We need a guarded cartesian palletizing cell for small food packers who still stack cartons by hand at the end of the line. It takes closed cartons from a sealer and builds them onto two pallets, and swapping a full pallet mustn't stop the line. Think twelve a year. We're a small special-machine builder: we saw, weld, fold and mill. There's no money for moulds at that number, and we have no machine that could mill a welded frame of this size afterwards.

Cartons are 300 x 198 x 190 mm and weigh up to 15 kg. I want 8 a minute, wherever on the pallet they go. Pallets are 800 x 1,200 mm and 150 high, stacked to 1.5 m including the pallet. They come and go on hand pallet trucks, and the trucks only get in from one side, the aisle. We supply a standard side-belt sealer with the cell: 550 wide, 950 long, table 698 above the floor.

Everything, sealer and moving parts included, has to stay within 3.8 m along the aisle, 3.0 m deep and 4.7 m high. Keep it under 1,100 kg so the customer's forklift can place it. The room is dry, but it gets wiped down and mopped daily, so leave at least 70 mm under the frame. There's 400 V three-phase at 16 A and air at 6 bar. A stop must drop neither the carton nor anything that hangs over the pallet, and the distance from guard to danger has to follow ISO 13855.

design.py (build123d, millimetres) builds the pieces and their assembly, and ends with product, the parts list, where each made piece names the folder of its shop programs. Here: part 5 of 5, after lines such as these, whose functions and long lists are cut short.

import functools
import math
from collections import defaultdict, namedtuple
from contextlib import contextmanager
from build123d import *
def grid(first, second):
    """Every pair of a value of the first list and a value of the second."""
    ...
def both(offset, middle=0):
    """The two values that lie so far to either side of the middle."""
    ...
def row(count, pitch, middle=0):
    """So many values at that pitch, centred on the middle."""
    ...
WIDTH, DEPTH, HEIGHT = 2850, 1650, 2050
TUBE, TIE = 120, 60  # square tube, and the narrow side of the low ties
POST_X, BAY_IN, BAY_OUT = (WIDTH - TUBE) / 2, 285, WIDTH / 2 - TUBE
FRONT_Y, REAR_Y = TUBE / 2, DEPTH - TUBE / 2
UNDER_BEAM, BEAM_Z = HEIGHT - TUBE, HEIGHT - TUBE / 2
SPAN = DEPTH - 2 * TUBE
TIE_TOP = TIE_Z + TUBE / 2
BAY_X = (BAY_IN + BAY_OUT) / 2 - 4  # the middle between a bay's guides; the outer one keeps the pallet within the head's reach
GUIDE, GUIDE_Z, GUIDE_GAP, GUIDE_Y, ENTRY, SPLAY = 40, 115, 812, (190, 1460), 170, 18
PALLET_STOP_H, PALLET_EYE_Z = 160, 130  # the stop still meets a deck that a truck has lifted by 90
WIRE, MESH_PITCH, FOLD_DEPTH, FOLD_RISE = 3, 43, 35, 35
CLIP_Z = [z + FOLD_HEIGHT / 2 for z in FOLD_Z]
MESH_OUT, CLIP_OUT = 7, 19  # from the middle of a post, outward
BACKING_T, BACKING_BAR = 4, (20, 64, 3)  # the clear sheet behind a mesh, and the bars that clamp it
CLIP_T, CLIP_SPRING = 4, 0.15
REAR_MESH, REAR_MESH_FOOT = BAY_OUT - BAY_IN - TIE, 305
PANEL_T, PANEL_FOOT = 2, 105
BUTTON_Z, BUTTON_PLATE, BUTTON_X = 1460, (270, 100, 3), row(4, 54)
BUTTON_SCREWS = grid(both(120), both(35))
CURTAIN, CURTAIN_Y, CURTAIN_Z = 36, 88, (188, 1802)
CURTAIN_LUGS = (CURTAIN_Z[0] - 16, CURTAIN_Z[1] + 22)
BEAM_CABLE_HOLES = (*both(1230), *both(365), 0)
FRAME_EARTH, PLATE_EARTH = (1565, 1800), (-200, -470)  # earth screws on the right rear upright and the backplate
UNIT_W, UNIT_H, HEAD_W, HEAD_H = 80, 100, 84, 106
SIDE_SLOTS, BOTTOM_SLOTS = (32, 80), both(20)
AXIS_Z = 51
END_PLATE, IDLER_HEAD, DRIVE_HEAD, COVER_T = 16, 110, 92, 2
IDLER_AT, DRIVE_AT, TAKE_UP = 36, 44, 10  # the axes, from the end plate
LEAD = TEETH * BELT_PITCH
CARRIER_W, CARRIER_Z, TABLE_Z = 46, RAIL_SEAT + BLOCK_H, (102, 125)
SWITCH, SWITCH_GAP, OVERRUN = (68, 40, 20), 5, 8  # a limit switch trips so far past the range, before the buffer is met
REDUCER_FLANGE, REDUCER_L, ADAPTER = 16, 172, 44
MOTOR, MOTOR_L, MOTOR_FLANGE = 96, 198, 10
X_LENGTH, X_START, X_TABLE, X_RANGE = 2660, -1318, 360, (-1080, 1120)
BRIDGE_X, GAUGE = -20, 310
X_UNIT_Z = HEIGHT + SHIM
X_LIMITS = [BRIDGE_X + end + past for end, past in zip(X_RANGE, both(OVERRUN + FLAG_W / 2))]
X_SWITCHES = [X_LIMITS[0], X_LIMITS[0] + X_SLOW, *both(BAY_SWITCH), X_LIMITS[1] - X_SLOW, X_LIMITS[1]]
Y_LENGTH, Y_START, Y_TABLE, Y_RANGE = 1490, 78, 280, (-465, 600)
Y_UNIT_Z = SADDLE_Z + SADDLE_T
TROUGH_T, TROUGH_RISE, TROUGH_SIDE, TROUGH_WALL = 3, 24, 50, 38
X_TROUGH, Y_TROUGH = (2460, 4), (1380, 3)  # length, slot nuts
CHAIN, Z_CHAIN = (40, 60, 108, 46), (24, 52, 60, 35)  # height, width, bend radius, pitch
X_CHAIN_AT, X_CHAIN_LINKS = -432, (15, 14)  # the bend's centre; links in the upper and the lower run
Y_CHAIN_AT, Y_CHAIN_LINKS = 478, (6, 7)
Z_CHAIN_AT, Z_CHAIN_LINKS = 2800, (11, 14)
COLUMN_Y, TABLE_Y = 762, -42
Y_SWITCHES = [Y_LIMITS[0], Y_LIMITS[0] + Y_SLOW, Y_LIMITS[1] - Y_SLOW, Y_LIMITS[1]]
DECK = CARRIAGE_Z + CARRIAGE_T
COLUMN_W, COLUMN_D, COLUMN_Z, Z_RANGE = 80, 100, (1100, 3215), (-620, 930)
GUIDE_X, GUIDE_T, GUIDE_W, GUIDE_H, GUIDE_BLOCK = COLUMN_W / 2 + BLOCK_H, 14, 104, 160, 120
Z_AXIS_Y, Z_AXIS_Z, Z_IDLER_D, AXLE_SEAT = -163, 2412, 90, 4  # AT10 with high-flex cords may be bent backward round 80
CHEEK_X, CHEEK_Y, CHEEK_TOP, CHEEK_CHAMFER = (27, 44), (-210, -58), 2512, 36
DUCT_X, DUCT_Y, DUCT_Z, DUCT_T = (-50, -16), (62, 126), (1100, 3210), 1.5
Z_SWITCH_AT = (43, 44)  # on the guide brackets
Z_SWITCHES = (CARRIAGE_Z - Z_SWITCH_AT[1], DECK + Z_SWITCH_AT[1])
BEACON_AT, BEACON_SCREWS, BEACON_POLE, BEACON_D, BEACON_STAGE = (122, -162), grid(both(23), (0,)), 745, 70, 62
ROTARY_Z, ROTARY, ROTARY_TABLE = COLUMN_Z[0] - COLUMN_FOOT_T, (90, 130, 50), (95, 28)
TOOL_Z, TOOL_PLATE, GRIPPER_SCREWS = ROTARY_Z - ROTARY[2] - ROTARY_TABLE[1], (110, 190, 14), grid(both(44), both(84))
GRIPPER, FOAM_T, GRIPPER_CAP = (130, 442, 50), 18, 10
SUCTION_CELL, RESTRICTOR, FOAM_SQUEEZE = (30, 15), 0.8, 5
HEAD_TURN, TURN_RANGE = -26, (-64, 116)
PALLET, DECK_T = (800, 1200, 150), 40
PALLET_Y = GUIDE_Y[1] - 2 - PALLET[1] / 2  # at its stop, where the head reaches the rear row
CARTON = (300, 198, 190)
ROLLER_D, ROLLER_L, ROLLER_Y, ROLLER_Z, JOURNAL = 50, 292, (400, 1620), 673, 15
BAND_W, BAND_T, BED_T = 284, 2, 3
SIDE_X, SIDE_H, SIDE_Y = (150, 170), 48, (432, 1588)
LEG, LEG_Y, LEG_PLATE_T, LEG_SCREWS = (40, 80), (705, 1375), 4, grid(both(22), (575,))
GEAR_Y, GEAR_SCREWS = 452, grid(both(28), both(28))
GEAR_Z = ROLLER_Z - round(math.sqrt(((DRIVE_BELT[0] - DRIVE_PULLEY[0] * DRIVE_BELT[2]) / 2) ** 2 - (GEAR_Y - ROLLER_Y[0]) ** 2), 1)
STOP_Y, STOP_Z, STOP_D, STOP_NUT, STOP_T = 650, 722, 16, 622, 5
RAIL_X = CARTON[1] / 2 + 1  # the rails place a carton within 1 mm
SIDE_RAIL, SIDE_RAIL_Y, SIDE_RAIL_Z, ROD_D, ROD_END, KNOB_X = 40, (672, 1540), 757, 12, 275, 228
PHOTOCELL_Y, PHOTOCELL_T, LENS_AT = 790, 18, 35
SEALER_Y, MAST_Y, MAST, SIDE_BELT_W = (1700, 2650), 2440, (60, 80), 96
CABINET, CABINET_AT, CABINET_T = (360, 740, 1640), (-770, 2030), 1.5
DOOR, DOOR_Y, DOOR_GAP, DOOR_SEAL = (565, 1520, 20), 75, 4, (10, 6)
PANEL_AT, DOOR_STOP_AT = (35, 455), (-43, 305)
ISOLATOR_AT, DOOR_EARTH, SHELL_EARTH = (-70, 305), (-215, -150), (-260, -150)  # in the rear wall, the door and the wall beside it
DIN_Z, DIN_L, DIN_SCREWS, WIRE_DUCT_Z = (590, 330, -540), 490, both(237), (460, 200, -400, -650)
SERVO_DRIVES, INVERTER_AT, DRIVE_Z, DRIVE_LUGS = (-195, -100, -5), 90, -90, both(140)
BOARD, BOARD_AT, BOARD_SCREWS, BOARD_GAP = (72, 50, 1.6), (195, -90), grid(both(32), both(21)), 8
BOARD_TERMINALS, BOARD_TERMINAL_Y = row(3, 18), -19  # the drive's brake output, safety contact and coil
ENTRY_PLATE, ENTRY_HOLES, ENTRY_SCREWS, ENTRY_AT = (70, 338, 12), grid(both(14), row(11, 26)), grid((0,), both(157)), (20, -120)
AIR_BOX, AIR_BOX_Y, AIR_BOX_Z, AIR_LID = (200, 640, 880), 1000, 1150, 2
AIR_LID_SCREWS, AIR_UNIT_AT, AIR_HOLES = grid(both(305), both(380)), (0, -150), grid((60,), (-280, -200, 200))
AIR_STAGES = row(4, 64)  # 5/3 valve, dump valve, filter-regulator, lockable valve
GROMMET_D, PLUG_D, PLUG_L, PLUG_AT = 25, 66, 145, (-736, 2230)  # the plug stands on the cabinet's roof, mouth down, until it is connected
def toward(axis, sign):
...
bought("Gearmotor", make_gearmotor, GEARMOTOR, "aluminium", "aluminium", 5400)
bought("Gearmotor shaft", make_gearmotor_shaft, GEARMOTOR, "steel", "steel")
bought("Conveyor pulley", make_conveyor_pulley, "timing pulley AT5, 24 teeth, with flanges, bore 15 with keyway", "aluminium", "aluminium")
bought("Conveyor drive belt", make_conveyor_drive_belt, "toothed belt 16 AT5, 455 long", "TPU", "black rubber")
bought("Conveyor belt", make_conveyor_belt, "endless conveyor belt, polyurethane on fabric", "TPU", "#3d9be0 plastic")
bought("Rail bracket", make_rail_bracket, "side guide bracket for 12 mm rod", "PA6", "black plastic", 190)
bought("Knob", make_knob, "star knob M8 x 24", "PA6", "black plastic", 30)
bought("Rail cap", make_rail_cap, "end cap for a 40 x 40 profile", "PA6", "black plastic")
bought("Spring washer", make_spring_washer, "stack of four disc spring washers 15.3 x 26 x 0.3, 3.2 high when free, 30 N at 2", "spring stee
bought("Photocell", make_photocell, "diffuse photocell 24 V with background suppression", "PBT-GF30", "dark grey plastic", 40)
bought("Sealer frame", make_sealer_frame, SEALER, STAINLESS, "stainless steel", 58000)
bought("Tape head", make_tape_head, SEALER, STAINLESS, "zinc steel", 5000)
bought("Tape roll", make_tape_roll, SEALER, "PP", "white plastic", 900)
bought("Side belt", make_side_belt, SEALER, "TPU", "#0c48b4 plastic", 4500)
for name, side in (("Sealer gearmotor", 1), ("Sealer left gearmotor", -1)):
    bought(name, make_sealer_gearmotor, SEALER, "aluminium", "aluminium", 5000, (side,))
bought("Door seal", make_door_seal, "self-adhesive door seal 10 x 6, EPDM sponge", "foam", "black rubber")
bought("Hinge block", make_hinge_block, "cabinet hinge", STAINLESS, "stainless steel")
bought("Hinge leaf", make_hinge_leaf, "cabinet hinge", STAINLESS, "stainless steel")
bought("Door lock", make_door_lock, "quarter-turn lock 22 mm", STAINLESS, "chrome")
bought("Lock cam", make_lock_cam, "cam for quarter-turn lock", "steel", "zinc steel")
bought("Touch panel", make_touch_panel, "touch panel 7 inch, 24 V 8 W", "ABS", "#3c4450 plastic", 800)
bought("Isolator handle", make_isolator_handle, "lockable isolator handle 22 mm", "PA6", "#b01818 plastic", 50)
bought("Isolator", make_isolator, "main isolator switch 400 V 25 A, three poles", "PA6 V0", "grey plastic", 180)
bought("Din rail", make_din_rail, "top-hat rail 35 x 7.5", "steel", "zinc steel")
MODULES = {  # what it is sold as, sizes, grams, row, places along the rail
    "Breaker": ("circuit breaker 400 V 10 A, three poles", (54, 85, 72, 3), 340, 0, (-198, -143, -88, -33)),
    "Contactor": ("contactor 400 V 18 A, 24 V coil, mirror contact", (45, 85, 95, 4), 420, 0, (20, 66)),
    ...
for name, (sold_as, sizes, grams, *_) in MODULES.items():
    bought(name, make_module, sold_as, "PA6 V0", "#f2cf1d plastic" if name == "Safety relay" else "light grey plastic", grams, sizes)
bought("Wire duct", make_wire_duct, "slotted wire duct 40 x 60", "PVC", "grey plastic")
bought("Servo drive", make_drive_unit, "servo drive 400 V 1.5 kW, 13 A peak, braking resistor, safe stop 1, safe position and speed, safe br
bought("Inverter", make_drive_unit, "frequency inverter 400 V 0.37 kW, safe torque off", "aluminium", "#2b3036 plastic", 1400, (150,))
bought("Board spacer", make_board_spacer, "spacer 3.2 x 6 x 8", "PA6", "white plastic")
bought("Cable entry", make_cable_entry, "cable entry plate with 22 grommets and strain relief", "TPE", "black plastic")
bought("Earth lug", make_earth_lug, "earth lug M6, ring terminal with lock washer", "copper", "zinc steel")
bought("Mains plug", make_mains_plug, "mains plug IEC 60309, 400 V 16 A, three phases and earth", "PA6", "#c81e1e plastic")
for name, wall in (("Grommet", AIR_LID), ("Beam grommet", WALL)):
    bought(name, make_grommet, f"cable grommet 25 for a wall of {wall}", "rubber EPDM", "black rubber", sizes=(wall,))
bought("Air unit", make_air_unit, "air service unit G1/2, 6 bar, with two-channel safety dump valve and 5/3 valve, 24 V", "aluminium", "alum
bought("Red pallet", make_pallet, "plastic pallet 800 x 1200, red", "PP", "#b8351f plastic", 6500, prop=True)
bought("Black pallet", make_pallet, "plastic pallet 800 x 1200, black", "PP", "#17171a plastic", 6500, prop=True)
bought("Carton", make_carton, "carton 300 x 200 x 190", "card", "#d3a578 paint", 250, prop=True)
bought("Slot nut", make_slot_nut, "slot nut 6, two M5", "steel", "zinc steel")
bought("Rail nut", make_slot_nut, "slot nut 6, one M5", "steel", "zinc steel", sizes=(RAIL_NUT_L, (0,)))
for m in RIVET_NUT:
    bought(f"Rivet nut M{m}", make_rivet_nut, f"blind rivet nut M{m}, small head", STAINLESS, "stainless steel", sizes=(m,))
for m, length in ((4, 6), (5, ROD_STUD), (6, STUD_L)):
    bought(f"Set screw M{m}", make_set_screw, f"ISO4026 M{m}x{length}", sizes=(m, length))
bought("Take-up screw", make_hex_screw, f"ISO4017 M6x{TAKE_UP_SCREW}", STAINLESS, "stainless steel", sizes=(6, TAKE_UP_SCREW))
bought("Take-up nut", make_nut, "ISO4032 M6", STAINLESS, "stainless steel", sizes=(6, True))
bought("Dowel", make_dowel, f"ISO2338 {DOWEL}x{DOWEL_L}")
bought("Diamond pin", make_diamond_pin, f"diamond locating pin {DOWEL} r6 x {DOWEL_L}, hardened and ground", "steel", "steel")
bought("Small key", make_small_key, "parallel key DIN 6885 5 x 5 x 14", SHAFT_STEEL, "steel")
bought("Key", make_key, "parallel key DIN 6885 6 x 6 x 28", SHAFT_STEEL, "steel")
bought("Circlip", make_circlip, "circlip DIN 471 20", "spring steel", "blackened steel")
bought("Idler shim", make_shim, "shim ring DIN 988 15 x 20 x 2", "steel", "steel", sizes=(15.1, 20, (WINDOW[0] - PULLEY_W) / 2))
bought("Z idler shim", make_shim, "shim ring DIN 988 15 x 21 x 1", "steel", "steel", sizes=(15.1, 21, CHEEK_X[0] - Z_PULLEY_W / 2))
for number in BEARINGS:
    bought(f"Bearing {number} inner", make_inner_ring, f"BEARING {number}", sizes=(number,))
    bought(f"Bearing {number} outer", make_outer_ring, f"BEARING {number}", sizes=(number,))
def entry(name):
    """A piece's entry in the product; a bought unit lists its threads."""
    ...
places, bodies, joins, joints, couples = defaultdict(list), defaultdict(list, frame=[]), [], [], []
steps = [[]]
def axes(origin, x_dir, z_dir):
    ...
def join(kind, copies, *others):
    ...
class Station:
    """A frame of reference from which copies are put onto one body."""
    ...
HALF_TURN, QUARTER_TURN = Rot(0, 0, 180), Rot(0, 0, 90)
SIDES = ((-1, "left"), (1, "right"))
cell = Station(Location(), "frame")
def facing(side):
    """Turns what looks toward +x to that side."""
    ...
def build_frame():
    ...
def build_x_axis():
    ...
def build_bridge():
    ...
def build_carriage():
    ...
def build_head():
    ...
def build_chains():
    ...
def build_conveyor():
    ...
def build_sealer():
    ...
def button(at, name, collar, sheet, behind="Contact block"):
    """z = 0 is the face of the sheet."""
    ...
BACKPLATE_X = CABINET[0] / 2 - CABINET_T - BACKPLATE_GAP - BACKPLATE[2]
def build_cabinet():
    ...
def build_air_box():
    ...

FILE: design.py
def fit_mesh(panel, name, length, heights):
    """panel: the plane of the upright wires, with y outward."""
    inner, spots = length / 2 - WIRE, grid((CLIP_OUT - MESH_OUT,), heights)
    with panel.aside(f"{name} {len(places[name]) + 1}", "+Y", 120):
        panel.put(name, "+Y", 120)
        for part, x in (("Clip spacer", length / 2), ("Mesh clip", inner)):
            panel.put(part, "-Y", 120, *[axes((end * x, y, z), (0, 1, 0), (-end, 0, 0)) for end, _ in SIDES for y, z in spots])
        sheet, front = name.replace("mesh", "backing"), 1.5 * WIRE
        holes = [(f.at[0], f.at[2]) for f in PIECES[sheet][0]().features]
        panel.put(sheet, "-Y", 20)
        panel.put("Backing bar", "+Y", 20, *[Pos(x, front, z) for x, z in holes])
        panel.screws("Button", 5, 20, "-Y", -WIRE / 2 - BACKING_T, holes)
        panel.nuts(5, "+Y", front + BACKING_BAR[2], holes)
    for end, _ in SIDES:
        panel.screws("Button", 6, 20, toward("X", -end), end * (inner - CLIP_T), spots)


def build_guards():
    """Mesh shuts each bay's side and rear, a light curtain its front."""
    for side, _ in SIDES:
        fit_mesh(cell.at(Pos(side * (BAY_OUT - REAR_MESH / 2), REAR_Y + MESH_OUT)), "Rear mesh", REAR_MESH, CLIP_Z[1:])
        fit_mesh(cell.at(Pos(side * (POST_X + MESH_OUT), DEPTH / 2) * Rot(0, 0, -90 * side)), "Side mesh", SPAN, CLIP_Z)
        for x, looks in ((side * BAY_IN, side), (side * BAY_OUT, -side)):
            curtain = cell.at(Pos(x, CURTAIN_Y) * facing(looks))
            curtain.put("Light curtain", "+X", 50)
            curtain.add("Curtain window")
            curtain.screws("Button", 5, 12, "+X", 3, grid((0,), CURTAIN_LUGS), 100)
    plate = cell.at(axes((0, -PANEL_T, BUTTON_Z), (1, 0, 0), (0, -1, 0)))
    with plate.aside("button plate", "+Z", 80):
        plate.put("Button plate", "+Z", 20)
        for x, name in zip(BUTTON_X, ("Selector", "Reset button", "Stop button", "Selector")):
            button(plate.at(Pos(x, 0, BUTTON_PLATE[2])), name, "Stop collar" if name == "Stop button" else "Legend holder", BUTTON_PLATE[2])
    plate.screws("Button", 5, 12, "+Z", BUTTON_PLATE[2], BUTTON_SCREWS)
    plate.nuts(5, "-Z", -PANEL_T, BUTTON_SCREWS)


def lay_work():
    red = cell.put("Red pallet", "-Y", 1600, Pos(-BAY_X, PALLET_Y))
    cell.put("Black pallet", "-Y", 1600, Pos(BAY_X, PALLET_Y))
    rows, first = row(6, 200, PALLET_Y), -BAY_X - (PALLET[0] - CARTON[0]) / 2 + 15
    spots = [*grid((first,), rows), *grid((first + CARTON[0] + 2,), rows[-2:])]
    join("rests", cell.put("Carton", "+Z", 250, *[Pos(x, y, PALLET[2]) for x, y in spots]), *red)
    join("rests", cell.put("Carton", "+Y", 600, Pos(0, 2300, SEALER_TOP) * QUARTER_TURN), "Sealer frame-1")


def copies(name):
    shape = PIECES[name][0]()
    return [place * shape for place in places[name]]


# ======================================================================== cables and hoses
# Cable ties and the covers of the wire ducts are left off, and the cabinet's wires take the short way
ORANGE, GREEN, GREY, BLUE, SOOT = "#f07818 plastic", "#58b848 plastic", "#8c9096 plastic", "#2878d0 plastic", "black rubber"
POWER, FEEDBACK, SIGNAL, HOSE = 10, 7, 5, 6
ROOF_Z, PLATE_AT = TIE_TOP + CABINET[2], Vector(CABINET_AT[0] + BACKPLATE_X, CABINET_AT[1] + DOOR_Y, TIE_TOP + CABINET_MID)
ENTRIES = [(CABINET_AT[0] + ENTRY_AT[0] + x, CABINET_AT[1] + ENTRY_AT[1] + y) for x, y in sorted(ENTRY_HOLES, key=lambda hole: hole[1])]
cables = []


def run(body, corners, r=45):
    """The points of a cable along straight legs, its corners rounded."""
    spots = [Vector(corner) for corner in corners]
    legs = [b - a for a, b in zip(spots, spots[1:])]
    ways, room = [leg.normalized() for leg in legs], [leg.length / (2.02 if 0 < k < len(legs) - 1 else 1.05) for k, leg in enumerate(legs)]
    marks = [(spots[0], ways[0])]
    for k, spot in enumerate(spots[1:-1]):
        cut = min(r * math.tan(math.radians(ways[k].get_angle(ways[k + 1])) / 2), room[k], room[k + 1])
        marks += [(spot - ways[k] * cut, ways[k]), (spot + ways[k + 1] * cut, ways[k + 1])] if cut > 0.5 else []
    return [[body, [round(v, 1) for v in at], [round(v, 3) for v in way]] for at, way in (*marks, (spots[-1], ways[-1]))]


def lay(d, finish, *stretches):
    cables.append({"d": d, "finish": finish, "through": [mark for stretch in stretches for mark in stretch]})


def in_chain(body, name, sizes, links, lane, way=1):
    """Through an energy chain, from its lower run to its upper one (way = -1: back)."""
    at, (across_by, out), (_, _, radius, pitch) = Station(places[name][0], body), lane, sizes
    r = radius + out
    corners = [(links[1] * pitch, -r), (-r, -r), (-r, r), (links[0] * pitch, r)][::way]
    return run(body, [at.point((x, across_by, z)) for x, z in corners], r)


def terminal(name, copy=0, pole=0, up=1):
    _, (w, h, deep, poles), _, line, spots = MODULES[name]
    return PLATE_AT + (-0.7 * deep, spots[copy] + row(poles, w / poles)[pole], DIN_Z[line] + up * 0.39 * h)


def socket_of(y, feedback=False, deep=190):
    return PLATE_AT + (-deep - 14, y, DRIVE_Z + (20 if feedback else -60))


def leaving(start, hole, up, out=70):
    """From a terminal in the cabinet out through a grommet of the roof (up = 1) or the floor."""
    (x, y), z = ENTRIES[hole], ROOF_Z if up > 0 else TIE_TOP
    front = min(start.X - out, PLATE_AT.X - 150 - 3 * hole)
    return [start, (front, start.Y, start.Z), (front, start.Y, z - up * 190), (x, y, z - up * 70)]


def along_rear(hole, lane):
    """Over the roof, and onto the back of the rear beam."""
    (x, y), (back, z) = ENTRIES[hole], (DEPTH + 8 + 12 * (lane // 7), UNDER_BEAM + 40 + 12 * (lane % 7))
    return [(x, y, z + 50), (x + 90, back + 30, z + 30), (x + 220, back, z)], back, z


def lay_cabinet():
    """Mains, 24 V and the stop circuit inside the cabinet"""
    middle = Vector(*CABINET_AT, PLATE_AT.Z)
    door, wall = middle + (CABINET_T - CABINET[0] / 2 - DOOR_GAP - DOOR[2], DOOR_Y, 0), middle + (CABINET_T - CABINET[0] / 2, 0, 0)
    isolator = middle + point("Y", CABINET[1] / 2 - 36, ISOLATOR_AT)
    supply, release, coil = (PLATE_AT + (-BOARD_GAP - BOARD[2] - 1, BOARD_AT[0] - x, BOARD_AT[1] + BOARD_TERMINAL_Y) for x in BOARD_TERMINALS)
    (x, y), inlet = ENTRIES[-1], isolator + (-12, 12, -32)
    rise = [(inlet.X, inlet.Y, inlet.Z - 90), (inlet.X, inlet.Y - 130, inlet.Z - 90), (inlet.X, inlet.Y - 130, ROOF_Z - 190), (x, y, ROOF_Z - 110)]
    on_roof = [(x, y, ROOF_Z + PLUG_L + 120), (*PLUG_AT, ROOF_Z + PLUG_L + 120), (*PLUG_AT, ROOF_Z + PLUG_L - 3)]
    lay(14, SOOT, run("frame", [inlet, *rise, *on_roof], 60))
    start, end = terminal("Terminal strip", 0, 26), isolator + (12, 12, -32)  # the mains cable's earth core
    lay(4, GREEN, run("frame", [start, (end.X, start.Y, start.Z), (end.X, end.Y, start.Z + 100), end], 25))
    start, lug = terminal("Terminal strip", 0, 14), PLATE_AT + (-4, PLATE_EARTH[0] + 24, PLATE_EARTH[1])
    lay(4, GREEN, run("frame", [start, start + (-30, 0, 0), (start.X - 30, lug.Y + 70, lug.Z), lug + (0, 35, 0), lug], 15))
    start, (wall_lug, door_lug) = terminal("Terminal strip", 0, 0), (sheet + (4, y, z - 24) for sheet, (y, z) in ((wall, SHELL_EARTH), (door, DOOR_EARTH)))
    lay(4, GREEN, run("frame", [start, (wall.X + 40, start.Y, start.Z), wall_lug + (20, 0, -200), wall_lug + (0, 0, -30), wall_lug], 25))
    lay(4, GREEN, run("frame", [wall_lug, wall_lug + (0, 0, -30), wall_lug + (30, 20, -170), door_lug + (50, -20, -170), door_lug + (0, 0, -30), door_lug], 30))
    for k, (a, b) in enumerate(((terminal("Controller", 0, 0), door + (40.5, *PANEL_AT)), (terminal("Safety relay", 0, 0, -1), door + (46, *DOOR_STOP_AT)))):
        (near, far), y, low = both(25, wall.X + 65), door.Y - DOOR[0] / 2 + 45 + 8 * k, middle.Z - 40  # a hanging loop by the hinges lets the door open
        lay(4, BLUE, run("frame", [a, (far, a.Y, a.Z), (far, y, a.Z - 60), (far, y, low), (near, y, low), (near, y, b.Z), (near, b.Y, b.Z), b], 20))
    blocks = [Vector(x, 44 - PANEL_T, BUTTON_Z + 12) for x in BUTTON_X]
    for a, b in zip(blocks, blocks[1:]):  # the front buttons' cores, from block to block
        lay(3, BLUE, run("frame", [a + (8, 0, 0), a + (8, 25, 0), b + (-8, 25, 0), b + (-8, 0, 0)], 12))
    panels = [socket_of(y, False, deep) + (14, 0, 110) for y, deep in (*grid(SERVO_DRIVES, (190,)), (INVERTER_AT, 150))]  # the terminals on each drive's front
    pairs = [(isolator + (27, 0, 20), terminal("Main breaker", 0, 2)), (terminal("Main breaker", 0, 0, -1), terminal("Mains filter")), (terminal("Mains filter", 0, 0, -1), terminal("Contactor", 0, 0)),
             (terminal("Contactor", 0, 3, -1), terminal("Contactor", 1, 3, -1)), (terminal("Contactor", 1, 1), terminal("Breaker", 0)), (terminal("Breaker", 3, 2), terminal("Feeder breaker", 0, 1)),
             (terminal("Mains filter", 0, 3, -1), terminal("Feeder breaker", 1, 0)), (terminal("Feeder breaker", 1, 2, -1), terminal("Power supply", 0, 4, -1)),
             *[(terminal("Breaker", k, 2), terminal("Breaker", k + 1, 1)) for k in range(3)],
             *[(terminal("Breaker", k, 1, -1), panel + (0, 24, 0)) for k, panel in enumerate(panels)]]
    low = [(terminal("Power supply", 0, 0), terminal("Controller", 0, 11)), *[(terminal("Power supply", 0, 1 + k), terminal("Safety relay", k, 9)) for k in range(2)],
           (terminal("Io module", 0, 4, -1), terminal("Terminal strip", 0, 5)),
           *[(terminal("Controller", 0, 3 * k, -1), panel + (0, -24, 0)) for k, panel in enumerate(panels)]]
    stop = [*[(terminal("Safety relay", 0, 8 + k, -1), terminal("Safety relay", 1, 1 - k, -1)) for k in range(2)],  # two channels from the guards' controller to the drives'
            (terminal("Safety relay", 1, 5), terminal("Controller", 0, 9)),  # stop request and bay status; the drives' ready signals come back
            *[(terminal("Safety relay", 1, 2 + k, -1), terminal("Contactor", k, 1 - k, -1)) for k in range(2)],  # the contactors' coils, delayed
            (terminal("Contactor", 0, 3), terminal("Contactor", 1, 0)), (terminal("Contactor", 1, 3), terminal("Safety relay", 1, 0)),  # their mirror contacts, read back
            *[(terminal("Safety relay", 1, 4 + k, -1), panel + (0, 0, 6)) for k, panel in enumerate(panels)]]  # each drive's safe stop, torque-off, speed and position lines
    brake = [(socket_of(SERVO_DRIVES[2]) + (14, 24, -40), supply), (terminal("Safety relay", 1, 9, -1), release), (coil, socket_of(SERVO_DRIVES[2]) + (0, 0, -16))]
    for d, finish, wires in ((6, SOOT, pairs), (4, BLUE, low + stop + brake)):
        for k, (a, b) in enumerate(wires):
            past_drives = min(a.Z, b.Z) < PLATE_AT.Z + WIRE_DUCT_Z[1]
            front = PLATE_AT.X - (228 if past_drives else 140) - 2 * k
            lay(d, finish, run("frame", [a, (front, a.Y, a.Z), (front, b.Y, b.Z), b], 20))

def lay_fixed():
    """The X servo, the switches, the guards, the conveyor, the sealer and the air unit."""
    motor_x, motor_y, motor_z = X_START + X_LENGTH + END_PLATE + DRIVE_AT, REAR_Y + HEAD_W / 2 + REDUCER_L, X_UNIT_Z + AXIS_Z
    rise, back, z = along_rear(0, 0)
    lay(POWER, ORANGE, run("frame", [*leaving(socket_of(SERVO_DRIVES[0]), 0, 1), *rise, (motor_x - 90, back, z), (motor_x - 90, motor_y - 50, z), (motor_x - 90, motor_y - 50, motor_z + 79), (motor_x, motor_y - 50, motor_z + 79), (motor_x, motor_y + 93, motor_z + 79)]))
    rise, back, z = along_rear(1, 1)
    lay(FEEDBACK, GREEN, run("frame", [*leaving(socket_of(SERVO_DRIVES[0], True), 1, 1, 45), *rise, (motor_x - 75, back, z), (motor_x - 75, motor_y + 330, motor_z + 52), (motor_x, motor_y + 330, motor_z + 52), (motor_x, motor_y + MOTOR_L + 62, motor_z + 52)]))
    for hole, (side, _), x in zip((2, 3), SIDES, X_LIMITS):
        rise, back, z = along_rear(hole, hole)
        top, y, past = X_UNIT_Z + SIDE_SLOTS[1], REAR_Y + UNIT_W / 2 + 8, side * (X_TROUGH[0] / 2 + 30)
        lay(SIGNAL, SOOT, run("frame", [*leaving(terminal("Safety relay", 0, 3 + hole), hole, 1), *rise[:2 + (side > 0)], (past, back + 8, z), (past, back, HEIGHT + 12), (past, y, HEIGHT + 40), (past, y, top), (x + side * SWITCH[0] / 2, y, top)], 20))
        half = [x for x in X_SWITCHES if x * side > 0]
        for a, b in zip(half, half[1:]):  # on to the slow-down switch and the bay switch
            lay(SIGNAL, SOOT, run("frame", [(a + SWITCH[0] / 2, y, top), (b - SWITCH[0] / 2, y, top)]))
    front_y, inside = REAR_Y - TUBE / 2 - 4, BEAM_Z - 20
    buttons = [(0, CURTAIN_Y, inside), (0, CURTAIN_Y, BUTTON_Z), (BUTTON_X[2], CURTAIN_Y, BUTTON_Z - 60), (BUTTON_X[2], 44, BUTTON_Z)]
    for hole, (side, kind) in enumerate(((-1, "outer"), (-1, "inner"), (1, "outer"), (1, "inner"), (1, "buttons")), 4):
        rise, back, z = along_rear(hole, hole + 10)
        lane = ("outer", "inner", "buttons").index(kind)
        x, low, gate = side * (BAY_OUT - 4), UNDER_BEAM + 6 + 7 * lane, -BAY_IN + 8 * hole
        way = [*rise, (gate, back, z), (gate, back, UNDER_BEAM - 40), (gate, front_y, UNDER_BEAM - 40), (gate + side * 20, front_y, low), (x, front_y, low), (x, 420, low), (x, 300, UNDER_BEAM - 30)]
        plug_x, plug_y = (side * (BAY_OUT - 22), CURTAIN_Y - side * 14) if kind == "outer" else (side * (BAY_IN + 22), CURTAIN_Y + side * 14)
        plug = [(plug_x, plug_y, UNDER_BEAM - 32), (plug_x, plug_y, CURTAIN_Z[1] + 56)]
        if kind != "outer":
            mouth, y = side * BEAM_CABLE_HOLES[1], CURTAIN_Y + 8 * lane - 12
            way += [(mouth, y, UNDER_BEAM - 40), (mouth, y, inside + 8 * lane)]
            plug = buttons if kind == "buttons" else [(side * BEAM_CABLE_HOLES[3], CURTAIN_Y, inside), (side * BEAM_CABLE_HOLES[3], CURTAIN_Y, UNDER_BEAM - 26), *plug]
        lay(SIGNAL, SOOT, run("frame", [*leaving(terminal("Safety relay", 0, hole - 4), hole, 1), *way, *plug], 20))
    for hole, (d, finish, start) in enumerate(((FEEDBACK, ORANGE, socket_of(INVERTER_AT, False, 150)), (4, GREY, terminal("Terminal strip", 0, 4, -1)))):
        (x, y), lane_x, rear = ENTRIES[hole], -SIDE_X[1] + 6 + 50 * (hole > 0) + 8 * hole, LEG_Y[1] + 110
        z = ROLLER_Z - SIDE_H / 2 - (20 if hole else 4)
        box = Vector(-SIDE_X[1] + 163, GEAR_Y + 6, GEAR_Z - 136)
        end = [(lane_x, PHOTOCELL_Y, z), (-195, PHOTOCELL_Y, z), (-195, PHOTOCELL_Y, SIDE_RAIL_Z + 30), (-RAIL_X - SIDE_RAIL - PHOTOCELL_T, PHOTOCELL_Y, SIDE_RAIL_Z + 30)] if hole else \
              [(lane_x, box.Y + 90, z), (lane_x, box.Y + 90, box.Z), (box.X, box.Y + 90, box.Z), box]
        lay(d, finish, run("frame", [*leaving(start, hole, -1, 110), (x, y, 150 - 10 * hole), (lane_x, y, 150 - 10 * hole), (lane_x, rear, 150 - 10 * hole), (lane_x, rear, z), *end], 30))
    for hole, eye in enumerate(both(BAY_X), 2):
        (x, y), back = ENTRIES[hole], DEPTH + 8 * hole - 8
        lay(4, GREY, run("frame", [*leaving(terminal("Terminal strip", 0, 4 + hole, -1), hole, -1, 110), (x, y, PALLET_EYE_Z - 10), (x, back, PALLET_EYE_Z - 10), (eye, back, PALLET_EYE_Z),
                                   (eye, GUIDE_Y[1] + GUIDE + PHOTOCELL_T, PALLET_EYE_Z)], 20))
    for k, (d, finish, dip) in enumerate(((12, GREY, 215), (8, BLUE, 140), (6, GREEN, 125))):  # the sealer's mains and air, and the frame's earth, hang under the rear beam
        x, y, foot = 70 + 55 * (k > 0) - 25 * (k > 1), REAR_Y + 10, UNDER_BEAM - dip
        if finish == BLUE:
            start = air_line(0, 10, x)
            back, z = start[-1][1:]
        else:
            rise, back, z = along_rear(9 + k // 2, 19 + k // 2)
            start = [*leaving(terminal("Terminal strip", 0, 22) if k else terminal("Feeder breaker", 0, 1, -1), 9 + k // 2, 1, 230), *rise, (x - 90, back, z)]
        lug = Vector(BAY_IN - 4, FRAME_EARTH[0] + 24, FRAME_EARTH[1])
        end = [lug + (-30, 50, 0), lug + (0, 20, 0), lug] if finish == GREEN else [(BAY_IN - 22, y, foot + 15), (BAY_IN - 22, MAST_Y - MAST[1] / 2, foot + 15)]
        lay(d, finish, run("frame", [*start, (x - 40, back, z), (x - 40, back, UNDER_BEAM - 45)], 35), run("frame", [(x - 10, y + 20, UNDER_BEAM - 60), (x + 40, y, foot - 25), *end], 90))
    x, y, port = AIR_BOX_AT[0] + AIR_HOLES[2][0], AIR_BOX_AT[1] + AIR_HOLES[2][1], AIR_BOX_AT[2] + AIR_UNIT_AT[1]
    for hole, lane, start, valve, out in ((11, 21, terminal("Io module", 1, 4), AIR_STAGES[0], -3), (20, 22, terminal("Safety relay", 1, 2), AIR_STAGES[1], 3)):  # the 5/3 valve and the dump valve
        rise, back, z = along_rear(hole, lane)
        lay(SIGNAL, GREY, run("frame", [*leaving(start, hole, 1), *rise, (x + out, back, z), (x + out, back + 20, HEIGHT + 30), (x + out, y, HEIGHT + 30), (x + out, y, port + 220),
                                        (x + out, AIR_BOX_AT[1] + valve, port + 220), (x + out, AIR_BOX_AT[1] + valve, port + 70)], 25))
    lay(12, BLUE, run("frame", [(x, y, AIR_BOX_Z - 45), (x, y, port), (x, AIR_BOX_AT[1] + 146, port)], 40))  # the G1/2 inlet


def air_line(k, lane, to_x):
    """From the air unit up through the box's roof and along the back of the rear beam; the ejector's (k = 1) leaves before the dump valve."""
    x, y, port = AIR_BOX_AT[0] + AIR_HOLES[0][0] + 9 * (k % 2) - 4.5, AIR_BOX_AT[1] + AIR_HOLES[k // 2][1], AIR_BOX_AT[2] + AIR_UNIT_AT[1] + 9 * (k // 2) - 4.5
    _, back, z = along_rear(0, lane)
    top = HEIGHT + 35 + 10 * (k // 2)
    start = [(x - 4.5, AIR_BOX_AT[1], port + 48), (x - 4.5, AIR_BOX_AT[1], port + 150), (x, y, port + 150)] if k == 1 else [(x, AIR_BOX_AT[1] - 146, port), (x, y, port)]
    return [*start, (x, y, top), (x + 30, back + 25, top), (x - 30, back, z - 10), (x - 160, back, z), (to_x + 30, back, z)]


def to_bridge(start, lane):
    """Over the trough's wall into the X chain."""
    (_, back, z), (x, y, middle) = start[-1], X_CHAIN_CENTRE
    end, low, out = x + X_CHAIN_LINKS[1] * CHAIN[3], middle - CHAIN[2] - lane[1], y + TROUGH_SIDE + 22 - lane[0] / 2
    loop_x = end + 330 + 3 * lane[0] + 2 * lane[1]
    turn = [(loop_x, out, z), (loop_x, out, low + 70), (loop_x - 90, y + lane[0], low + 50), (loop_x - 180, y + lane[0], low), (end + 30, y + lane[0], low)]
    return run("frame", [*start, *turn], 35) + in_chain("bridge", "X chain", CHAIN, X_CHAIN_LINKS, lane)


def to_carriage(lane):
    """From the X chain's end over the right Y unit's trough into the Y chain."""
    (x, y, z), (across_by, out) = X_CHAIN_CENTRE, lane
    end, top, trough_x, low = x + X_CHAIN_LINKS[0] * CHAIN[3], z + CHAIN[2] + out, Y_CHAIN_CENTRE[0] + across_by, Y_CHAIN_CENTRE[2] - CHAIN[2] + out
    return run("bridge", [(end + 10, y + across_by, top), (end + 75 + across_by, y + across_by, top), (end + 75 + across_by, y - 110, top), (trough_x, y - 220, top), (trough_x, y - 400, low),
                          (trough_x, Y_CHAIN_AT + Y_CHAIN_LINKS[1] * CHAIN[3] + 30, low)], 40) + in_chain("carriage", "Y chain", CHAIN, Y_CHAIN_LINKS, (-across_by, -out))


def off_y_chain(lane):
    return Vector(Y_CHAIN_CENTRE[0] + lane[0], Y_CHAIN_AT + Y_CHAIN_LINKS[0] * CHAIN[3] + 10, Y_CHAIN_CENTRE[2] + CHAIN[2] - lane[1])


def to_head(lane, place):
    """Down to the carriage's deck, through the Z chain and down the duct; place: its lane in these."""
    start, (x, y, _) = off_y_chain(lane), Z_CHAIN_CENTRE
    y, up_x, down_x, deck = y + place, x + Z_CHAIN[2], x - Z_CHAIN[2], DECK + 16
    return [*run("carriage", [start, (start.X, y, start.Z), (start.X, y, deck), (up_x, y, deck), (up_x, y, Z_CHAIN_AT - Z_CHAIN_LINKS[0] * Z_CHAIN[3] - 10)], 35),
            *in_chain("carriage", "Z chain", Z_CHAIN, Z_CHAIN_LINKS, (place, 0), -1), *run("column", [(down_x, y, DUCT_Z[0] + 200), (down_x, y, DUCT_Z[0])])]


def lay_moving():
    """What the three energy chains carry; a lane is a cable's place in them."""
    def fed(start, hole, out=70):
        rise, back, z = along_rear(hole, hole - 8)
        return [*leaving(start, hole, 1, out), *rise, (X_CHAIN_AT + 700, back, z)]

    chain_end = Vector(X_CHAIN_AT + X_CHAIN_LINKS[0] * CHAIN[3] + 10, X_CHAIN_CENTRE[1], X_CHAIN_CENTRE[2] + CHAIN[2])
    motor = Vector(BRIDGE_X + (GAUGE + HEAD_W) / 2 + REDUCER_L, Y_START + Y_LENGTH + END_PLATE + DRIVE_AT, Y_UNIT_Z + AXIS_Z)
    start = chain_end + (0, 20, -7)
    lay(POWER, ORANGE, to_bridge(fed(socket_of(SERVO_DRIVES[1]), 12), (20, -7)), run("bridge", [start, start + (95, 0, 0), motor + (40, 0, 79), motor + (93, 0, 79)]))
    start = chain_end + (0, 20, 7)
    lay(FEEDBACK, GREEN, to_bridge(fed(socket_of(SERVO_DRIVES[1], True), 13, 45), (20, 7)), run("bridge", [start, start + (200, 0, 0), motor + (320, 79, 52), motor + (320, 0, 52), motor + (MOTOR_L + 62, 0, 52)]))
    lane, x, z = (-21, 7), BRIDGE_X - (GAUGE - UNIT_W) / 2 + 6, Y_UNIT_Z + SIDE_SLOTS[0]
    start = chain_end + (0, *lane)
    lay(4, SOOT, to_bridge(fed(terminal("Safety relay", 0, 7), 14), lane),
        run("bridge", [start, start + (40, 0, 0), start + (40, -32, 0), (x, start.Y - 32, start.Z), (x, start.Y - 32, z), (x, Y_SWITCHES[-1] + SWITCH[0] / 2, z)], 15))
    for near, far in zip(Y_SWITCHES, Y_SWITCHES[1:]):
        lay(4, SOOT, run("bridge", [(x, far - SWITCH[0] / 2, z), (x, near + SWITCH[0] / 2, z)]))
    lane, (low, high), x, y = (-13, 7), Z_SWITCHES, BRIDGE_X + GUIDE_X - 7, COLUMN_Y + Z_SWITCH_AT[0]
    start = off_y_chain(lane)
    lay(4, SOOT, to_bridge(fed(terminal("Safety relay", 0, 8), 15), lane), to_carriage(lane), run("carriage", [start, (start.X, y, start.Z), (x, y, start.Z), (x, y, high + SWITCH[0] / 2)], 15))
    lay(4, SOOT, run("carriage", [(x, y, high - SWITCH[0] / 2), (x, y, low + SWITCH[0] / 2)]))
    motor, front = Vector(BRIDGE_X - CHEEK_X[1] - REDUCER_L, COLUMN_Y + Z_AXIS_Y, Z_AXIS_Z), CHEEK_TOP + 10
    for hole, d, finish, lane, y in ((16, POWER, ORANGE, (8, -7), motor.Y + 42), (17, FEEDBACK, GREEN, (11, 7), motor.Y + 28)):
        start, x = off_y_chain(lane), BRIDGE_X + 150 + lane[1]
        across_top = [start, start + (0, 60, 0), (x, start.Y + 60, start.Z), (x, y, front + 8), (BRIDGE_X - 70, y, front)]
        tail = [motor + (-30, 0, 79), motor + (-93, 0, 79)] if finish == ORANGE else \
               [motor + (-60, -22, 94), motor + (-130, -40, 80), motor + (-215, -75, -22), motor + (-320, -20, -5), motor + (-315, 0, 52), motor + (-MOTOR_L - 62, 0, 52)]
        lay(d, finish, to_bridge(fed(socket_of(SERVO_DRIVES[2], finish == GREEN), hole, 45 if finish == GREEN else 70), lane), to_carriage(lane), run("carriage", across_top + tail))
    lane, foot = (3, 7), Vector(BRIDGE_X + BEACON_AT[0], COLUMN_Y + BEACON_AT[1], DECK + 14)
    start = off_y_chain(lane)
    lay(SIGNAL, GREY, to_bridge(fed(terminal("Io module", 1, 0), 18), lane), to_carriage(lane), run("carriage", [start, start + (0, 40, 0), (foot.X, start.Y + 40, foot.Z + 80), (foot.X, start.Y, foot.Z), foot + (0, 4, 0)], 25))
    wrist = cell.at(Pos(BRIDGE_X, COLUMN_Y, ROTARY_Z))
    gripper = cell.at(Pos(BRIDGE_X, COLUMN_Y, TOOL_Z - TOOL_PLATE[2]) * Rot(0, 0, HEAD_TURN))
    lane, switch_x = (-5, 7), -GRIPPER[0] / 2 - 8
    lay(SIGNAL, ORANGE, to_bridge(fed(terminal("Io module", 1, 2), 19), lane), to_carriage(lane), to_head(lane, -15),
        run("column", [wrist.point(spot) for spot in ((-52, 92, 5), (-72, 145, -60), (-68, 155, -115))], 80), run("head", [gripper.point(spot) for spot in ((switch_x - 25, 130, -48), (switch_x, 90, -14), (switch_x, 62, -14))]))
    lay(4, SOOT, run("head", [gripper.point(spot) for spot in ((switch_x, 28, -9), (switch_x, 28, 12), (switch_x, 150, 12), (-52, 150, 12))], 14))  # on to the valves
    lay(3, SOOT, run("column", [wrist.point(spot) for spot in ((-52, 92, 5), (-58, 70, -16), (-58, 45, -16), (-42, 45, -16))], 10))  # its branch to the actuator's switches
    lane = (-2, -7)
    lay(8, SOOT, to_bridge(air_line(1, 12, X_CHAIN_AT + 1200), lane), to_carriage(lane), to_head(lane, -5),
        run("column", [wrist.point(spot) for spot in ((-42, 104, 6), (-56, 138, -25), (-55, 150, -90), (-55, 165, -135))], 80), run("head", [gripper.point(spot) for spot in ((-110, 200, -55), (-85, 262, 0), (-30, 262, 12), (-30, 222, 12))], 30))
    for k, lane, place, x in ((2, (-11, -7), 5, -8), (3, (-19, -7), 14, 8)):
        lay(HOSE, BLUE, to_bridge(air_line(k, 11 + k, X_CHAIN_AT + 1200), lane), to_carriage(lane), to_head(lane, place),
            run("column", [wrist.point(spot) for spot in ((x / 2 - 6, 100 + place, 5), (x, 100 + place, -38), (x, ROTARY[1] / 2 + 18, -38))], 25))


def lay_cables():
    lay_cabinet()
    lay_fixed()
    lay_moving()
    return cables


if __name__ == "__main__":
    build_frame()
    conveyor_by = build_conveyor()
    x_by = build_x_axis()
    y_by = build_bridge()
    z_by = build_carriage()
    turn_by = build_head()
    build_chains()
    build_guards()
    build_sealer()
    build_cabinet()
    build_air_box()
    lay_work()

    assembly = Compound(children=[
        *copies("Long beam"),  # Long beam
        *copies("Front left post"),  # Front left post
        *copies("Front left upright"),  # Front left upright
        *copies("Front right post"),  # Front right post
        *copies("Front right upright"),  # Front right upright
        *copies("Front tie"),  # Front tie
        *copies("Left beam"),  # Left beam
        *copies("Side tie"),  # Side tie
        *copies("Right beam"),  # Right beam
        *copies("Rear left post"),  # Rear left post
        *copies("Rear left upright"),  # Rear left upright
        *copies("Rear right post"),  # Rear right post
        *copies("Rear right upright"),  # Rear right upright
        *copies("Middle tie"),  # Middle tie
        *copies("Rear tie"),  # Rear tie
        *copies("Cabinet bearer"),  # Cabinet bearer
        *copies("Cabinet leg"),  # Cabinet leg
        *copies("Pallet guide"),  # Pallet guide
        *copies("Guide entry"),  # Guide entry
        *copies("Guide cap"),  # Guide cap
        *copies("Hanger"),  # Hanger
        *copies("Hanger standoff"),  # Hanger standoff
        *copies("Outer standoff"),  # Outer standoff
        *copies("Hanger cap"),  # Hanger cap
        *copies("Pallet stop"),  # Pallet stop
        *copies("Pallet stop cap"),  # Pallet stop cap
        *copies("Foot plate"),  # Foot plate
        *copies("Narrow foot plate"),  # Narrow foot plate
        *copies("Cable hook"),  # Cable hook
        *copies("Conveyor bearer"),  # Conveyor bearer
        *copies("Conveyor leg"),  # Conveyor leg
        *copies("Leg cap"),  # Leg cap
        *copies("Rivet nut M6"),  # Rivet nut M6
        *copies("Rivet nut M5"),  # Rivet nut M5
        *copies("Rivet nut M4"),  # Rivet nut M4
        *copies("Front panel"),  # Front panel
        *copies("Beam grommet"),  # Beam grommet
        *copies("Earth lug"),  # Earth lug
        *copies("Foot"),  # Foot
        *copies("Foot pad"),  # Foot pad
        *copies("Slider bed"),  # Slider bed
        *copies("Conveyor side"),  # Conveyor side
        *copies("Slot nut"),  # Slot nut
        *copies("Drive roller"),  # Drive roller
        *copies("Idler roller"),  # Idler roller
        *copies("Conveyor belt"),  # Conveyor belt
        *copies("Bearing 6002 inner"),  # Bearing 6002 inner
        *copies("Bearing 6002 outer"),  # Bearing 6002 outer
        *copies("Drive plate"),  # Drive plate
        *copies("Roller plate"),  # Roller plate
        *copies("Spring washer"),  # Spring washer
        *copies("Take up block"),  # Take up block
        *copies("Take-up nut"),  # Take-up nut
        *copies("Take-up screw"),  # Take-up screw
        *copies("Gearmotor"),  # Gearmotor
        *copies("Gearmotor shaft"),  # Gearmotor shaft
        *copies("Small key"),  # Small key
        *copies("Conveyor pulley"),  # Conveyor pulley
        *copies("Set screw M4"),  # Set screw M4
        *copies("Conveyor drive belt"),  # Conveyor drive belt
        *copies("Drive cover"),  # Drive cover
        *copies("Leg plate"),  # Leg plate
        *copies("Rail bracket"),  # Rail bracket
        *copies("Side rail"),  # Side rail
        *copies("Rail rod"),  # Rail rod
        *copies("Set screw M5"),  # Set screw M5
        *copies("Rail cap"),  # Rail cap
        *copies("Rail lead in"),  # Rail lead in
        *copies("Photocell"),  # Photocell
        *copies("Knob"),  # Knob
        *copies("Stop plate"),  # Stop plate
        *copies("Stop bar"),  # Stop bar
        *copies("Level shim"),  # Level shim
        *copies("X profile"),  # X profile
        *copies("Rail nut"),  # Rail nut
        *copies("X rail"),  # X rail
        *copies("Ball block"),  # Ball block
        *copies("X grease pipe"),  # X grease pipe
        *copies("Grease nipple"),  # Grease nipple
        *copies("X carrier"),  # X carrier
        *copies("Belt grip"),  # Belt grip
        *copies("End plate"),  # End plate
        *copies("Buffer"),  # Buffer
        *copies("Drive head"),  # Drive head
        *copies("Drive pulley"),  # Drive pulley
        *copies("Follower shaft"),  # Follower shaft
        *copies("Key"),  # Key
        *copies("Pulley spacer"),  # Pulley spacer
        *copies("Bearing 6004 inner"),  # Bearing 6004 inner
        *copies("Bearing 6004 outer"),  # Bearing 6004 outer
        *copies("Circlip"),  # Circlip
        *copies("Idler head"),  # Idler head
        *copies("Idler pulley"),  # Idler pulley
        *copies("Idler axle"),  # Idler axle
        *copies("Idler shim"),  # Idler shim
        *copies("X belt"),  # X belt
        *copies("Belt bar"),  # Belt bar
        *copies("X table"),  # X table
        *copies("Dowel"),  # Dowel
        *copies("Diamond pin"),  # Diamond pin
        *copies("Head cover"),  # Head cover
        *copies("Coupling"),  # Coupling
        *copies("X link shaft"),  # X link shaft
        *copies("Drive shaft"),  # Drive shaft
        *copies("Unit bracket"),  # Unit bracket
        *copies("Side shim"),  # Side shim
        *copies("X trough"),  # X trough
        *copies("Chain end"),  # Chain end
        *copies("Limit switch"),  # Limit switch
        *copies("Travel reducer"),  # Travel reducer
        *copies("Travel reducer output"),  # Travel reducer output
        *copies("Travel reducer input"),  # Travel reducer input
        *copies("Motor adapter"),  # Motor adapter
        *copies("Travel servo"),  # Travel servo
        *copies("Travel servo rotor"),  # Travel servo rotor
        *copies("Saddle"),  # Saddle
        *copies("Switch flag"),  # Switch flag
        *copies("Y profile"),  # Y profile
        *copies("Y rail"),  # Y rail
        *copies("Y grease pipe"),  # Y grease pipe
        *copies("Y carrier"),  # Y carrier
        *copies("Set screw M6"),  # Set screw M6
        *copies("Y buffer post"),  # Y buffer post
        *copies("Y belt"),  # Y belt
        *copies("Y table"),  # Y table
        *copies("Y link shaft"),  # Y link shaft
        *copies("Y trough"),  # Y trough
        *copies("Carriage plate"),  # Carriage plate
        *copies("Guide bracket"),  # Guide bracket
        *copies("Y switch flag"),  # Y switch flag
        *copies("Right cheek"),  # Right cheek
        *copies("Z idler"),  # Z idler
        *copies("Z idler axle"),  # Z idler axle
        *copies("Bearing 6202 inner"),  # Bearing 6202 inner
        *copies("Bearing 6202 outer"),  # Bearing 6202 outer
        *copies("Z idler shim"),  # Z idler shim
        *copies("Left cheek"),  # Left cheek
        *copies("Z pulley"),  # Z pulley
        *copies("Z shaft"),  # Z shaft
        *copies("Z pulley spacer"),  # Z pulley spacer
        *copies("Column"),  # Column
        *copies("Z rail"),  # Z rail
        *copies("Duct"),  # Duct
        *copies("Duct strap"),  # Duct strap
        *copies("Z chain end"),  # Z chain end
        *copies("Top plate"),  # Top plate
        *copies("Belt anchor"),  # Belt anchor
        *copies("Z buffer post"),  # Z buffer post
        *copies("Column foot"),  # Column foot
        *copies("Belt shoe"),  # Belt shoe
        *copies("Z belt"),  # Z belt
        *copies("Z belt loop"),  # Z belt loop
        *copies("Foot clamp"),  # Foot clamp
        *copies("Belt clamp"),  # Belt clamp
        *copies("Nose cover"),  # Nose cover
        *copies("Lift reducer"),  # Lift reducer
        *copies("Lift reducer output"),  # Lift reducer output
        *copies("Lift reducer input"),  # Lift reducer input
        *copies("Lift servo"),  # Lift servo
        *copies("Lift servo rotor"),  # Lift servo rotor
        *copies("Beacon stand"),  # Beacon stand
        *copies("Green lens"),  # Green lens
        *copies("Amber lens"),  # Amber lens
        *copies("Red lens"),  # Red lens
        *copies("Rotary actuator"),  # Rotary actuator
        *copies("Rotary table"),  # Rotary table
        *copies("Tool plate"),  # Tool plate
        *copies("Gripper body"),  # Gripper body
        *copies("Gripper cap"),  # Gripper cap
        *copies("Gripper cap screw"),  # Gripper cap screw
        *copies("Gripper foam"),  # Gripper foam
        *copies("Vacuum gauge"),  # Vacuum gauge
        *copies("Gripper valves"),  # Gripper valves
        *copies("Vacuum switch"),  # Vacuum switch
        *copies("X chain bracket"),  # X chain bracket
        *copies("X chain"),  # X chain
        *copies("Y chain bracket"),  # Y chain bracket
        *copies("Y chain"),  # Y chain
        *copies("Z chain bracket"),  # Z chain bracket
        *copies("Z chain"),  # Z chain
        *copies("Rear mesh"),  # Rear mesh
        *copies("Clip spacer"),  # Clip spacer
        *copies("Mesh clip"),  # Mesh clip
        *copies("Side mesh"),  # Side mesh
        *copies("Rear backing"),  # Rear backing
        *copies("Side backing"),  # Side backing
        *copies("Backing bar"),  # Backing bar
        *copies("Light curtain"),  # Light curtain
        *copies("Curtain window"),  # Curtain window
        *copies("Button plate"),  # Button plate
        *copies("Legend holder"),  # Legend holder
        *copies("Selector"),  # Selector
        *copies("Contact block"),  # Contact block
        *copies("Reset button"),  # Reset button
        *copies("Stop collar"),  # Stop collar
        *copies("Stop button"),  # Stop button
        *copies("Sealer frame"),  # Sealer frame
        *copies("Tape head"),  # Tape head
        *copies("Tape roll"),  # Tape roll
        *copies("Side belt"),  # Side belt
        *copies("Sealer gearmotor"),  # Sealer gearmotor
        *copies("Sealer left gearmotor"),  # Sealer left gearmotor
        *copies("Stay"),  # Stay
        *copies("Cabinet shell"),  # Cabinet shell
        *copies("Door sill"),  # Door sill
        *copies("Cabinet floor"),  # Cabinet floor
        *copies("Cabinet roof"),  # Cabinet roof
        *copies("Cable entry"),  # Cable entry
        *copies("Door seal"),  # Door seal
        *copies("Backplate spacer"),  # Backplate spacer
        *copies("Backplate"),  # Backplate
        *copies("Din rail"),  # Din rail
        *copies("Breaker"),  # Breaker
        *copies("Contactor"),  # Contactor
        *copies("Mains filter"),  # Mains filter
        *copies("Power supply"),  # Power supply
        *copies("Controller"),  # Controller
        *copies("Io module"),  # Io module
        *copies("Safety relay"),  # Safety relay
        *copies("Main breaker"),  # Main breaker
        *copies("Terminal strip"),  # Terminal strip
        *copies("Feeder breaker"),  # Feeder breaker
        *copies("Wire duct"),  # Wire duct
        *copies("Servo drive"),  # Servo drive
        *copies("Inverter"),  # Inverter
        *copies("Board spacer"),  # Board spacer
        *copies("Brake board"),  # Brake board
        *copies("Isolator handle"),  # Isolator handle
        *copies("Isolator"),  # Isolator
        *copies("Door"),  # Door
        *copies("Touch panel"),  # Touch panel
        *copies("Door lock"),  # Door lock
        *copies("Lock cam"),  # Lock cam
        *copies("Hinge leaf"),  # Hinge leaf
        *copies("Hinge block"),  # Hinge block
        *copies("Mains plug"),  # Mains plug
        *copies("Air box"),  # Air box
        *copies("Air box end"),  # Air box end
        *copies("Grommet"),  # Grommet
        *copies("Air unit"),  # Air unit
        *copies("Air box lid"),  # Air box lid
        *copies("Red pallet"),  # Red pallet
        *copies("Black pallet"),  # Black pallet
        *copies("Carton"),  # Carton
        *copies("Button screw M4x8"),  # Button screw M4x8
        *copies("Button screw M4x10"),  # Button screw M4x10
        *copies("Button screw M4x12"),  # Button screw M4x12
        *copies("Button screw M5x8"),  # Button screw M5x8
        *copies("Button screw M5x10"),  # Button screw M5x10
        *copies("Button screw M5x12"),  # Button screw M5x12
        *copies("Button screw M5x16"),  # Button screw M5x16
        *copies("Button screw M5x20"),  # Button screw M5x20
        *copies("Button screw M6x12"),  # Button screw M6x12
        *copies("Button screw M6x16"),  # Button screw M6x16
        *copies("Button screw M6x20"),  # Button screw M6x20
        *copies("Button screw M6x30"),  # Button screw M6x30
        *copies("Button screw M10x10"),  # Button screw M10x10
        *copies("Cap screw M3x16"),  # Cap screw M3x16
        *copies("Cap screw M5x8"),  # Cap screw M5x8
        *copies("Cap screw M5x10"),  # Cap screw M5x10
        *copies("Cap screw M5x12"),  # Cap screw M5x12
        *copies("Cap screw M5x16"),  # Cap screw M5x16
        *copies("Cap screw M5x20"),  # Cap screw M5x20
        *copies("Cap screw M5x25"),  # Cap screw M5x25
        *copies("Cap screw M6x12"),  # Cap screw M6x12
        *copies("Cap screw M6x16"),  # Cap screw M6x16
        *copies("Cap screw M6x20"),  # Cap screw M6x20
        *copies("Cap screw M6x25"),  # Cap screw M6x25
        *copies("Cap screw M6x30"),  # Cap screw M6x30
        *copies("Cap screw M6x45"),  # Cap screw M6x45
        *copies("Cap screw M6x50"),  # Cap screw M6x50
        *copies("Cap screw M6x60"),  # Cap screw M6x60
        *copies("Cap screw M6x70"),  # Cap screw M6x70
        *copies("Cap screw M6x110"),  # Cap screw M6x110
        *copies("Cap screw M6x130"),  # Cap screw M6x130
        *copies("Cap screw M8x80"),  # Cap screw M8x80
        *copies("Nut M4"),  # Nut M4
        *copies("Nut M5"),  # Nut M5
        *copies("Nut M6"),  # Nut M6
        *copies("Nut M8"),  # Nut M8
        *copies("Nut M20"),  # Nut M20
    ])

    SERVO_RATED, SERVO_PEAK, SERVO_RPM, EFFICIENCY = 3.5, 12, 3000, 0.95  # N m
    FACE_Z = TOOL_Z - TOOL_PLATE[2] - GRIPPER[2] - FOAM_T

    def belt_drive(joint, by, ratio, **words):
        pull = ratio * EFFICIENCY * 2000 * math.pi / LEAD
        return {"joint": joint, "by": by, "rated": round(SERVO_RATED * pull), "peak": round(SERVO_PEAK * pull), "speed": SERVO_RPM / ratio * LEAD / 60, **words}

    def over(x, y, angle):
        return {"x": x - BRIDGE_X, "y": y - COLUMN_Y, "turn": angle - HEAD_TURN}

    def onto(level):
        """The stroke at which the foam is squeezed on a carton that stands at that level."""
        return level + CARTON[2] - FOAM_SQUEEZE - FACE_Z

    product = {
        "name": "Twin-bay cartesian palletizer",
        "yearly": 12,
        "pieces": {name: entry(name) for name in places},
        "bodies": dict(bodies),
        "joins": joins,  # screws without a lock nut are set with thread locker
        "joints": [  # the controller's zones keep the head clear of conveyor, beams and mesh where the strokes' ends coincide
            {"name": "x", "type": "slide", "on": "frame", "moves": "bridge", "at": [BRIDGE_X, REAR_Y, X_UNIT_Z + CARRIER_Z], "axis": [1, 0, 0], "range": list(X_RANGE)},
            {"name": "y", "type": "slide", "on": "bridge", "moves": "carriage", "at": [BRIDGE_X, COLUMN_Y, Y_UNIT_Z + CARRIER_Z], "axis": [0, 1, 0], "range": list(Y_RANGE)},
            {"name": "z", "type": "slide", "on": "carriage", "moves": "column", "at": [BRIDGE_X, COLUMN_Y, DECK], "axis": [0, 0, 1], "range": list(Z_RANGE), "after": {"x": BAY_X - BRIDGE_X}},
            *joints,
        ],
        "couples": couples,
        "drives": [
            belt_drive("x", x_by, 5),
            belt_drive("y", y_by, 5),
            belt_drive("z", z_by, 10, brake=True, peak=1791),  # its drive is limited to 6 N m, to spare the belt's teeth
            {"joint": "turn", "by": turn_by, "rated": 9, "peak": 9, "speed": 180},
            {"joint": "conveyor", "by": conveyor_by, "rated": 12, "peak": 24, "speed": 690},
        ],
        "tools": [{"on": "Gripper foam-1", "at": [BRIDGE_X, COLUMN_Y, FACE_Z], "payload_kg": 15}],
        # Supply rails:
        #   400 V, three phases, 16 A: mains cable, isolator, 16 A main breaker, filter, two contactors in series, then a 10 A breaker for each drive and a 4 A breaker for the sealer.
        #   Earth: from the mains cable to the terminal strip, and on to studs on backplate, cabinet, door and frame; the motors by their cables.
        #   24 V, 10 A: the power supply, fed before the contactors through the second 4 A breaker; controller, I/O, safety controllers, panel, curtains, switches and valves.
        #   Air, 6 bar: G1/2 inlet, lockable valve, filter-regulator and safety dump valve in the air box.
        # X, Y and Z servos, 9 A peak: a servo drive of 13 A peak each, by an orange power cable (4 x 1.5 mm2) and a green encoder cable; Y through the X chain, Z through the X and Y chains.
        # Z brake, 24 V 0.5 A: from the Z drive's two-channel, monitored brake output, through the brake board's fuse and two safety contacts in series, to a pair in the Z power cable.
        #   The drive opens it only once it has torque, and closes it on any fault and before it lets go; the board's 24 V clamp closes it in 30 ms.
        # Conveyor motor, 0.6 A: the inverter, by the orange cable under the conveyor. Sealer: the grey cable from its breaker.
        # Light curtains, front buttons, both stop buttons, and the limit, slow-down and bay switches: two channels each to the first safety controller, which is linked to the second.
        # A stop is of category 1. The second controller tells the PLC, starts every servo drive's safe stop, and shuts the dump valve, which vents the rotary actuator and the sealer;
        #   the drives brake under power (from 2 m/s, X in 0.19 s and 190 mm, Y on a ramp of 0.25 s and 250 mm); after 0.3 s it closes the Z brake, takes the torque off and opens both contactors.
        #   The ejector keeps its air, so the carton stays on the foam.
        # Past a slow-down switch the drives watch a ramp down to 0.25 m/s at the limit switch, and stop if it is exceeded: the two buffers of an end take 5 J at most.
        #   Within 600 mm of a curtain, X and Y are held to 0.5 m/s in the same way, and stand in 65 ms.
        # A bay's curtain is muted for a change of pallet while the bay switches and the X drive's safe position agree that the head stays out of that bay.
        # Head: a black hose feeds the ejector, two blue hoses the rotary actuator; they run through all three chains and the duct.
        # Heat: the cabinet's 3.9 m2 of wall give off its 270 W at 17 K above the room, without a fan.
        "cables": lay_cables(),
        "order": steps[0],
        "beside": ["Red pallet-1", "Black pallet-1", *[f"Carton-{k}" for k in range(1, len(places["Carton"]))]],
        "show": [
            {"move": {**over(0, STOP_Y + (STOP_D + CARTON[0]) / 2, 0), "z": onto(ROLLER_Z + ROLLER_D / 2 + BAND_T), "conveyor": -720}, "seconds": 0.8},  # the pick, at the stop bar
            {"move": {"z": 450}, "seconds": 0.8},
            {"move": over(67 - BAY_X, PALLET_Y + 100, 90), "seconds": 1.2},  # the next free place of the left pallet
            {"move": {"z": onto(PALLET[2])}, "seconds": 1.3},
            {"move": {"z": 450}, "seconds": 1.3},
            {"move": {**over(880, PALLET_Y + (CARTON[0] - PALLET[1]) / 2, 0), "conveyor": -1440}, "seconds": 1.8},  # change of bay
            {"move": {"z": onto(PALLET[2])}, "seconds": 1.3},
            {"move": {"z": 300}, "seconds": 1.2},
            {"move": {"x": 0, "y": 0, "turn": 0}, "seconds": 1.4},
            {"move": {"z": 0}, "seconds": 0.7},
        ],
        "spec": {
            "grams": 970000,
            "volts": 400, "watts": 5000,
            "loads": [{"on": "Gripper body-1", "newtons": 190, "way": [0, 0, -1], "at": [BRIDGE_X, COLUMN_Y, FACE_Z + FOAM_T]}],
        },
    }
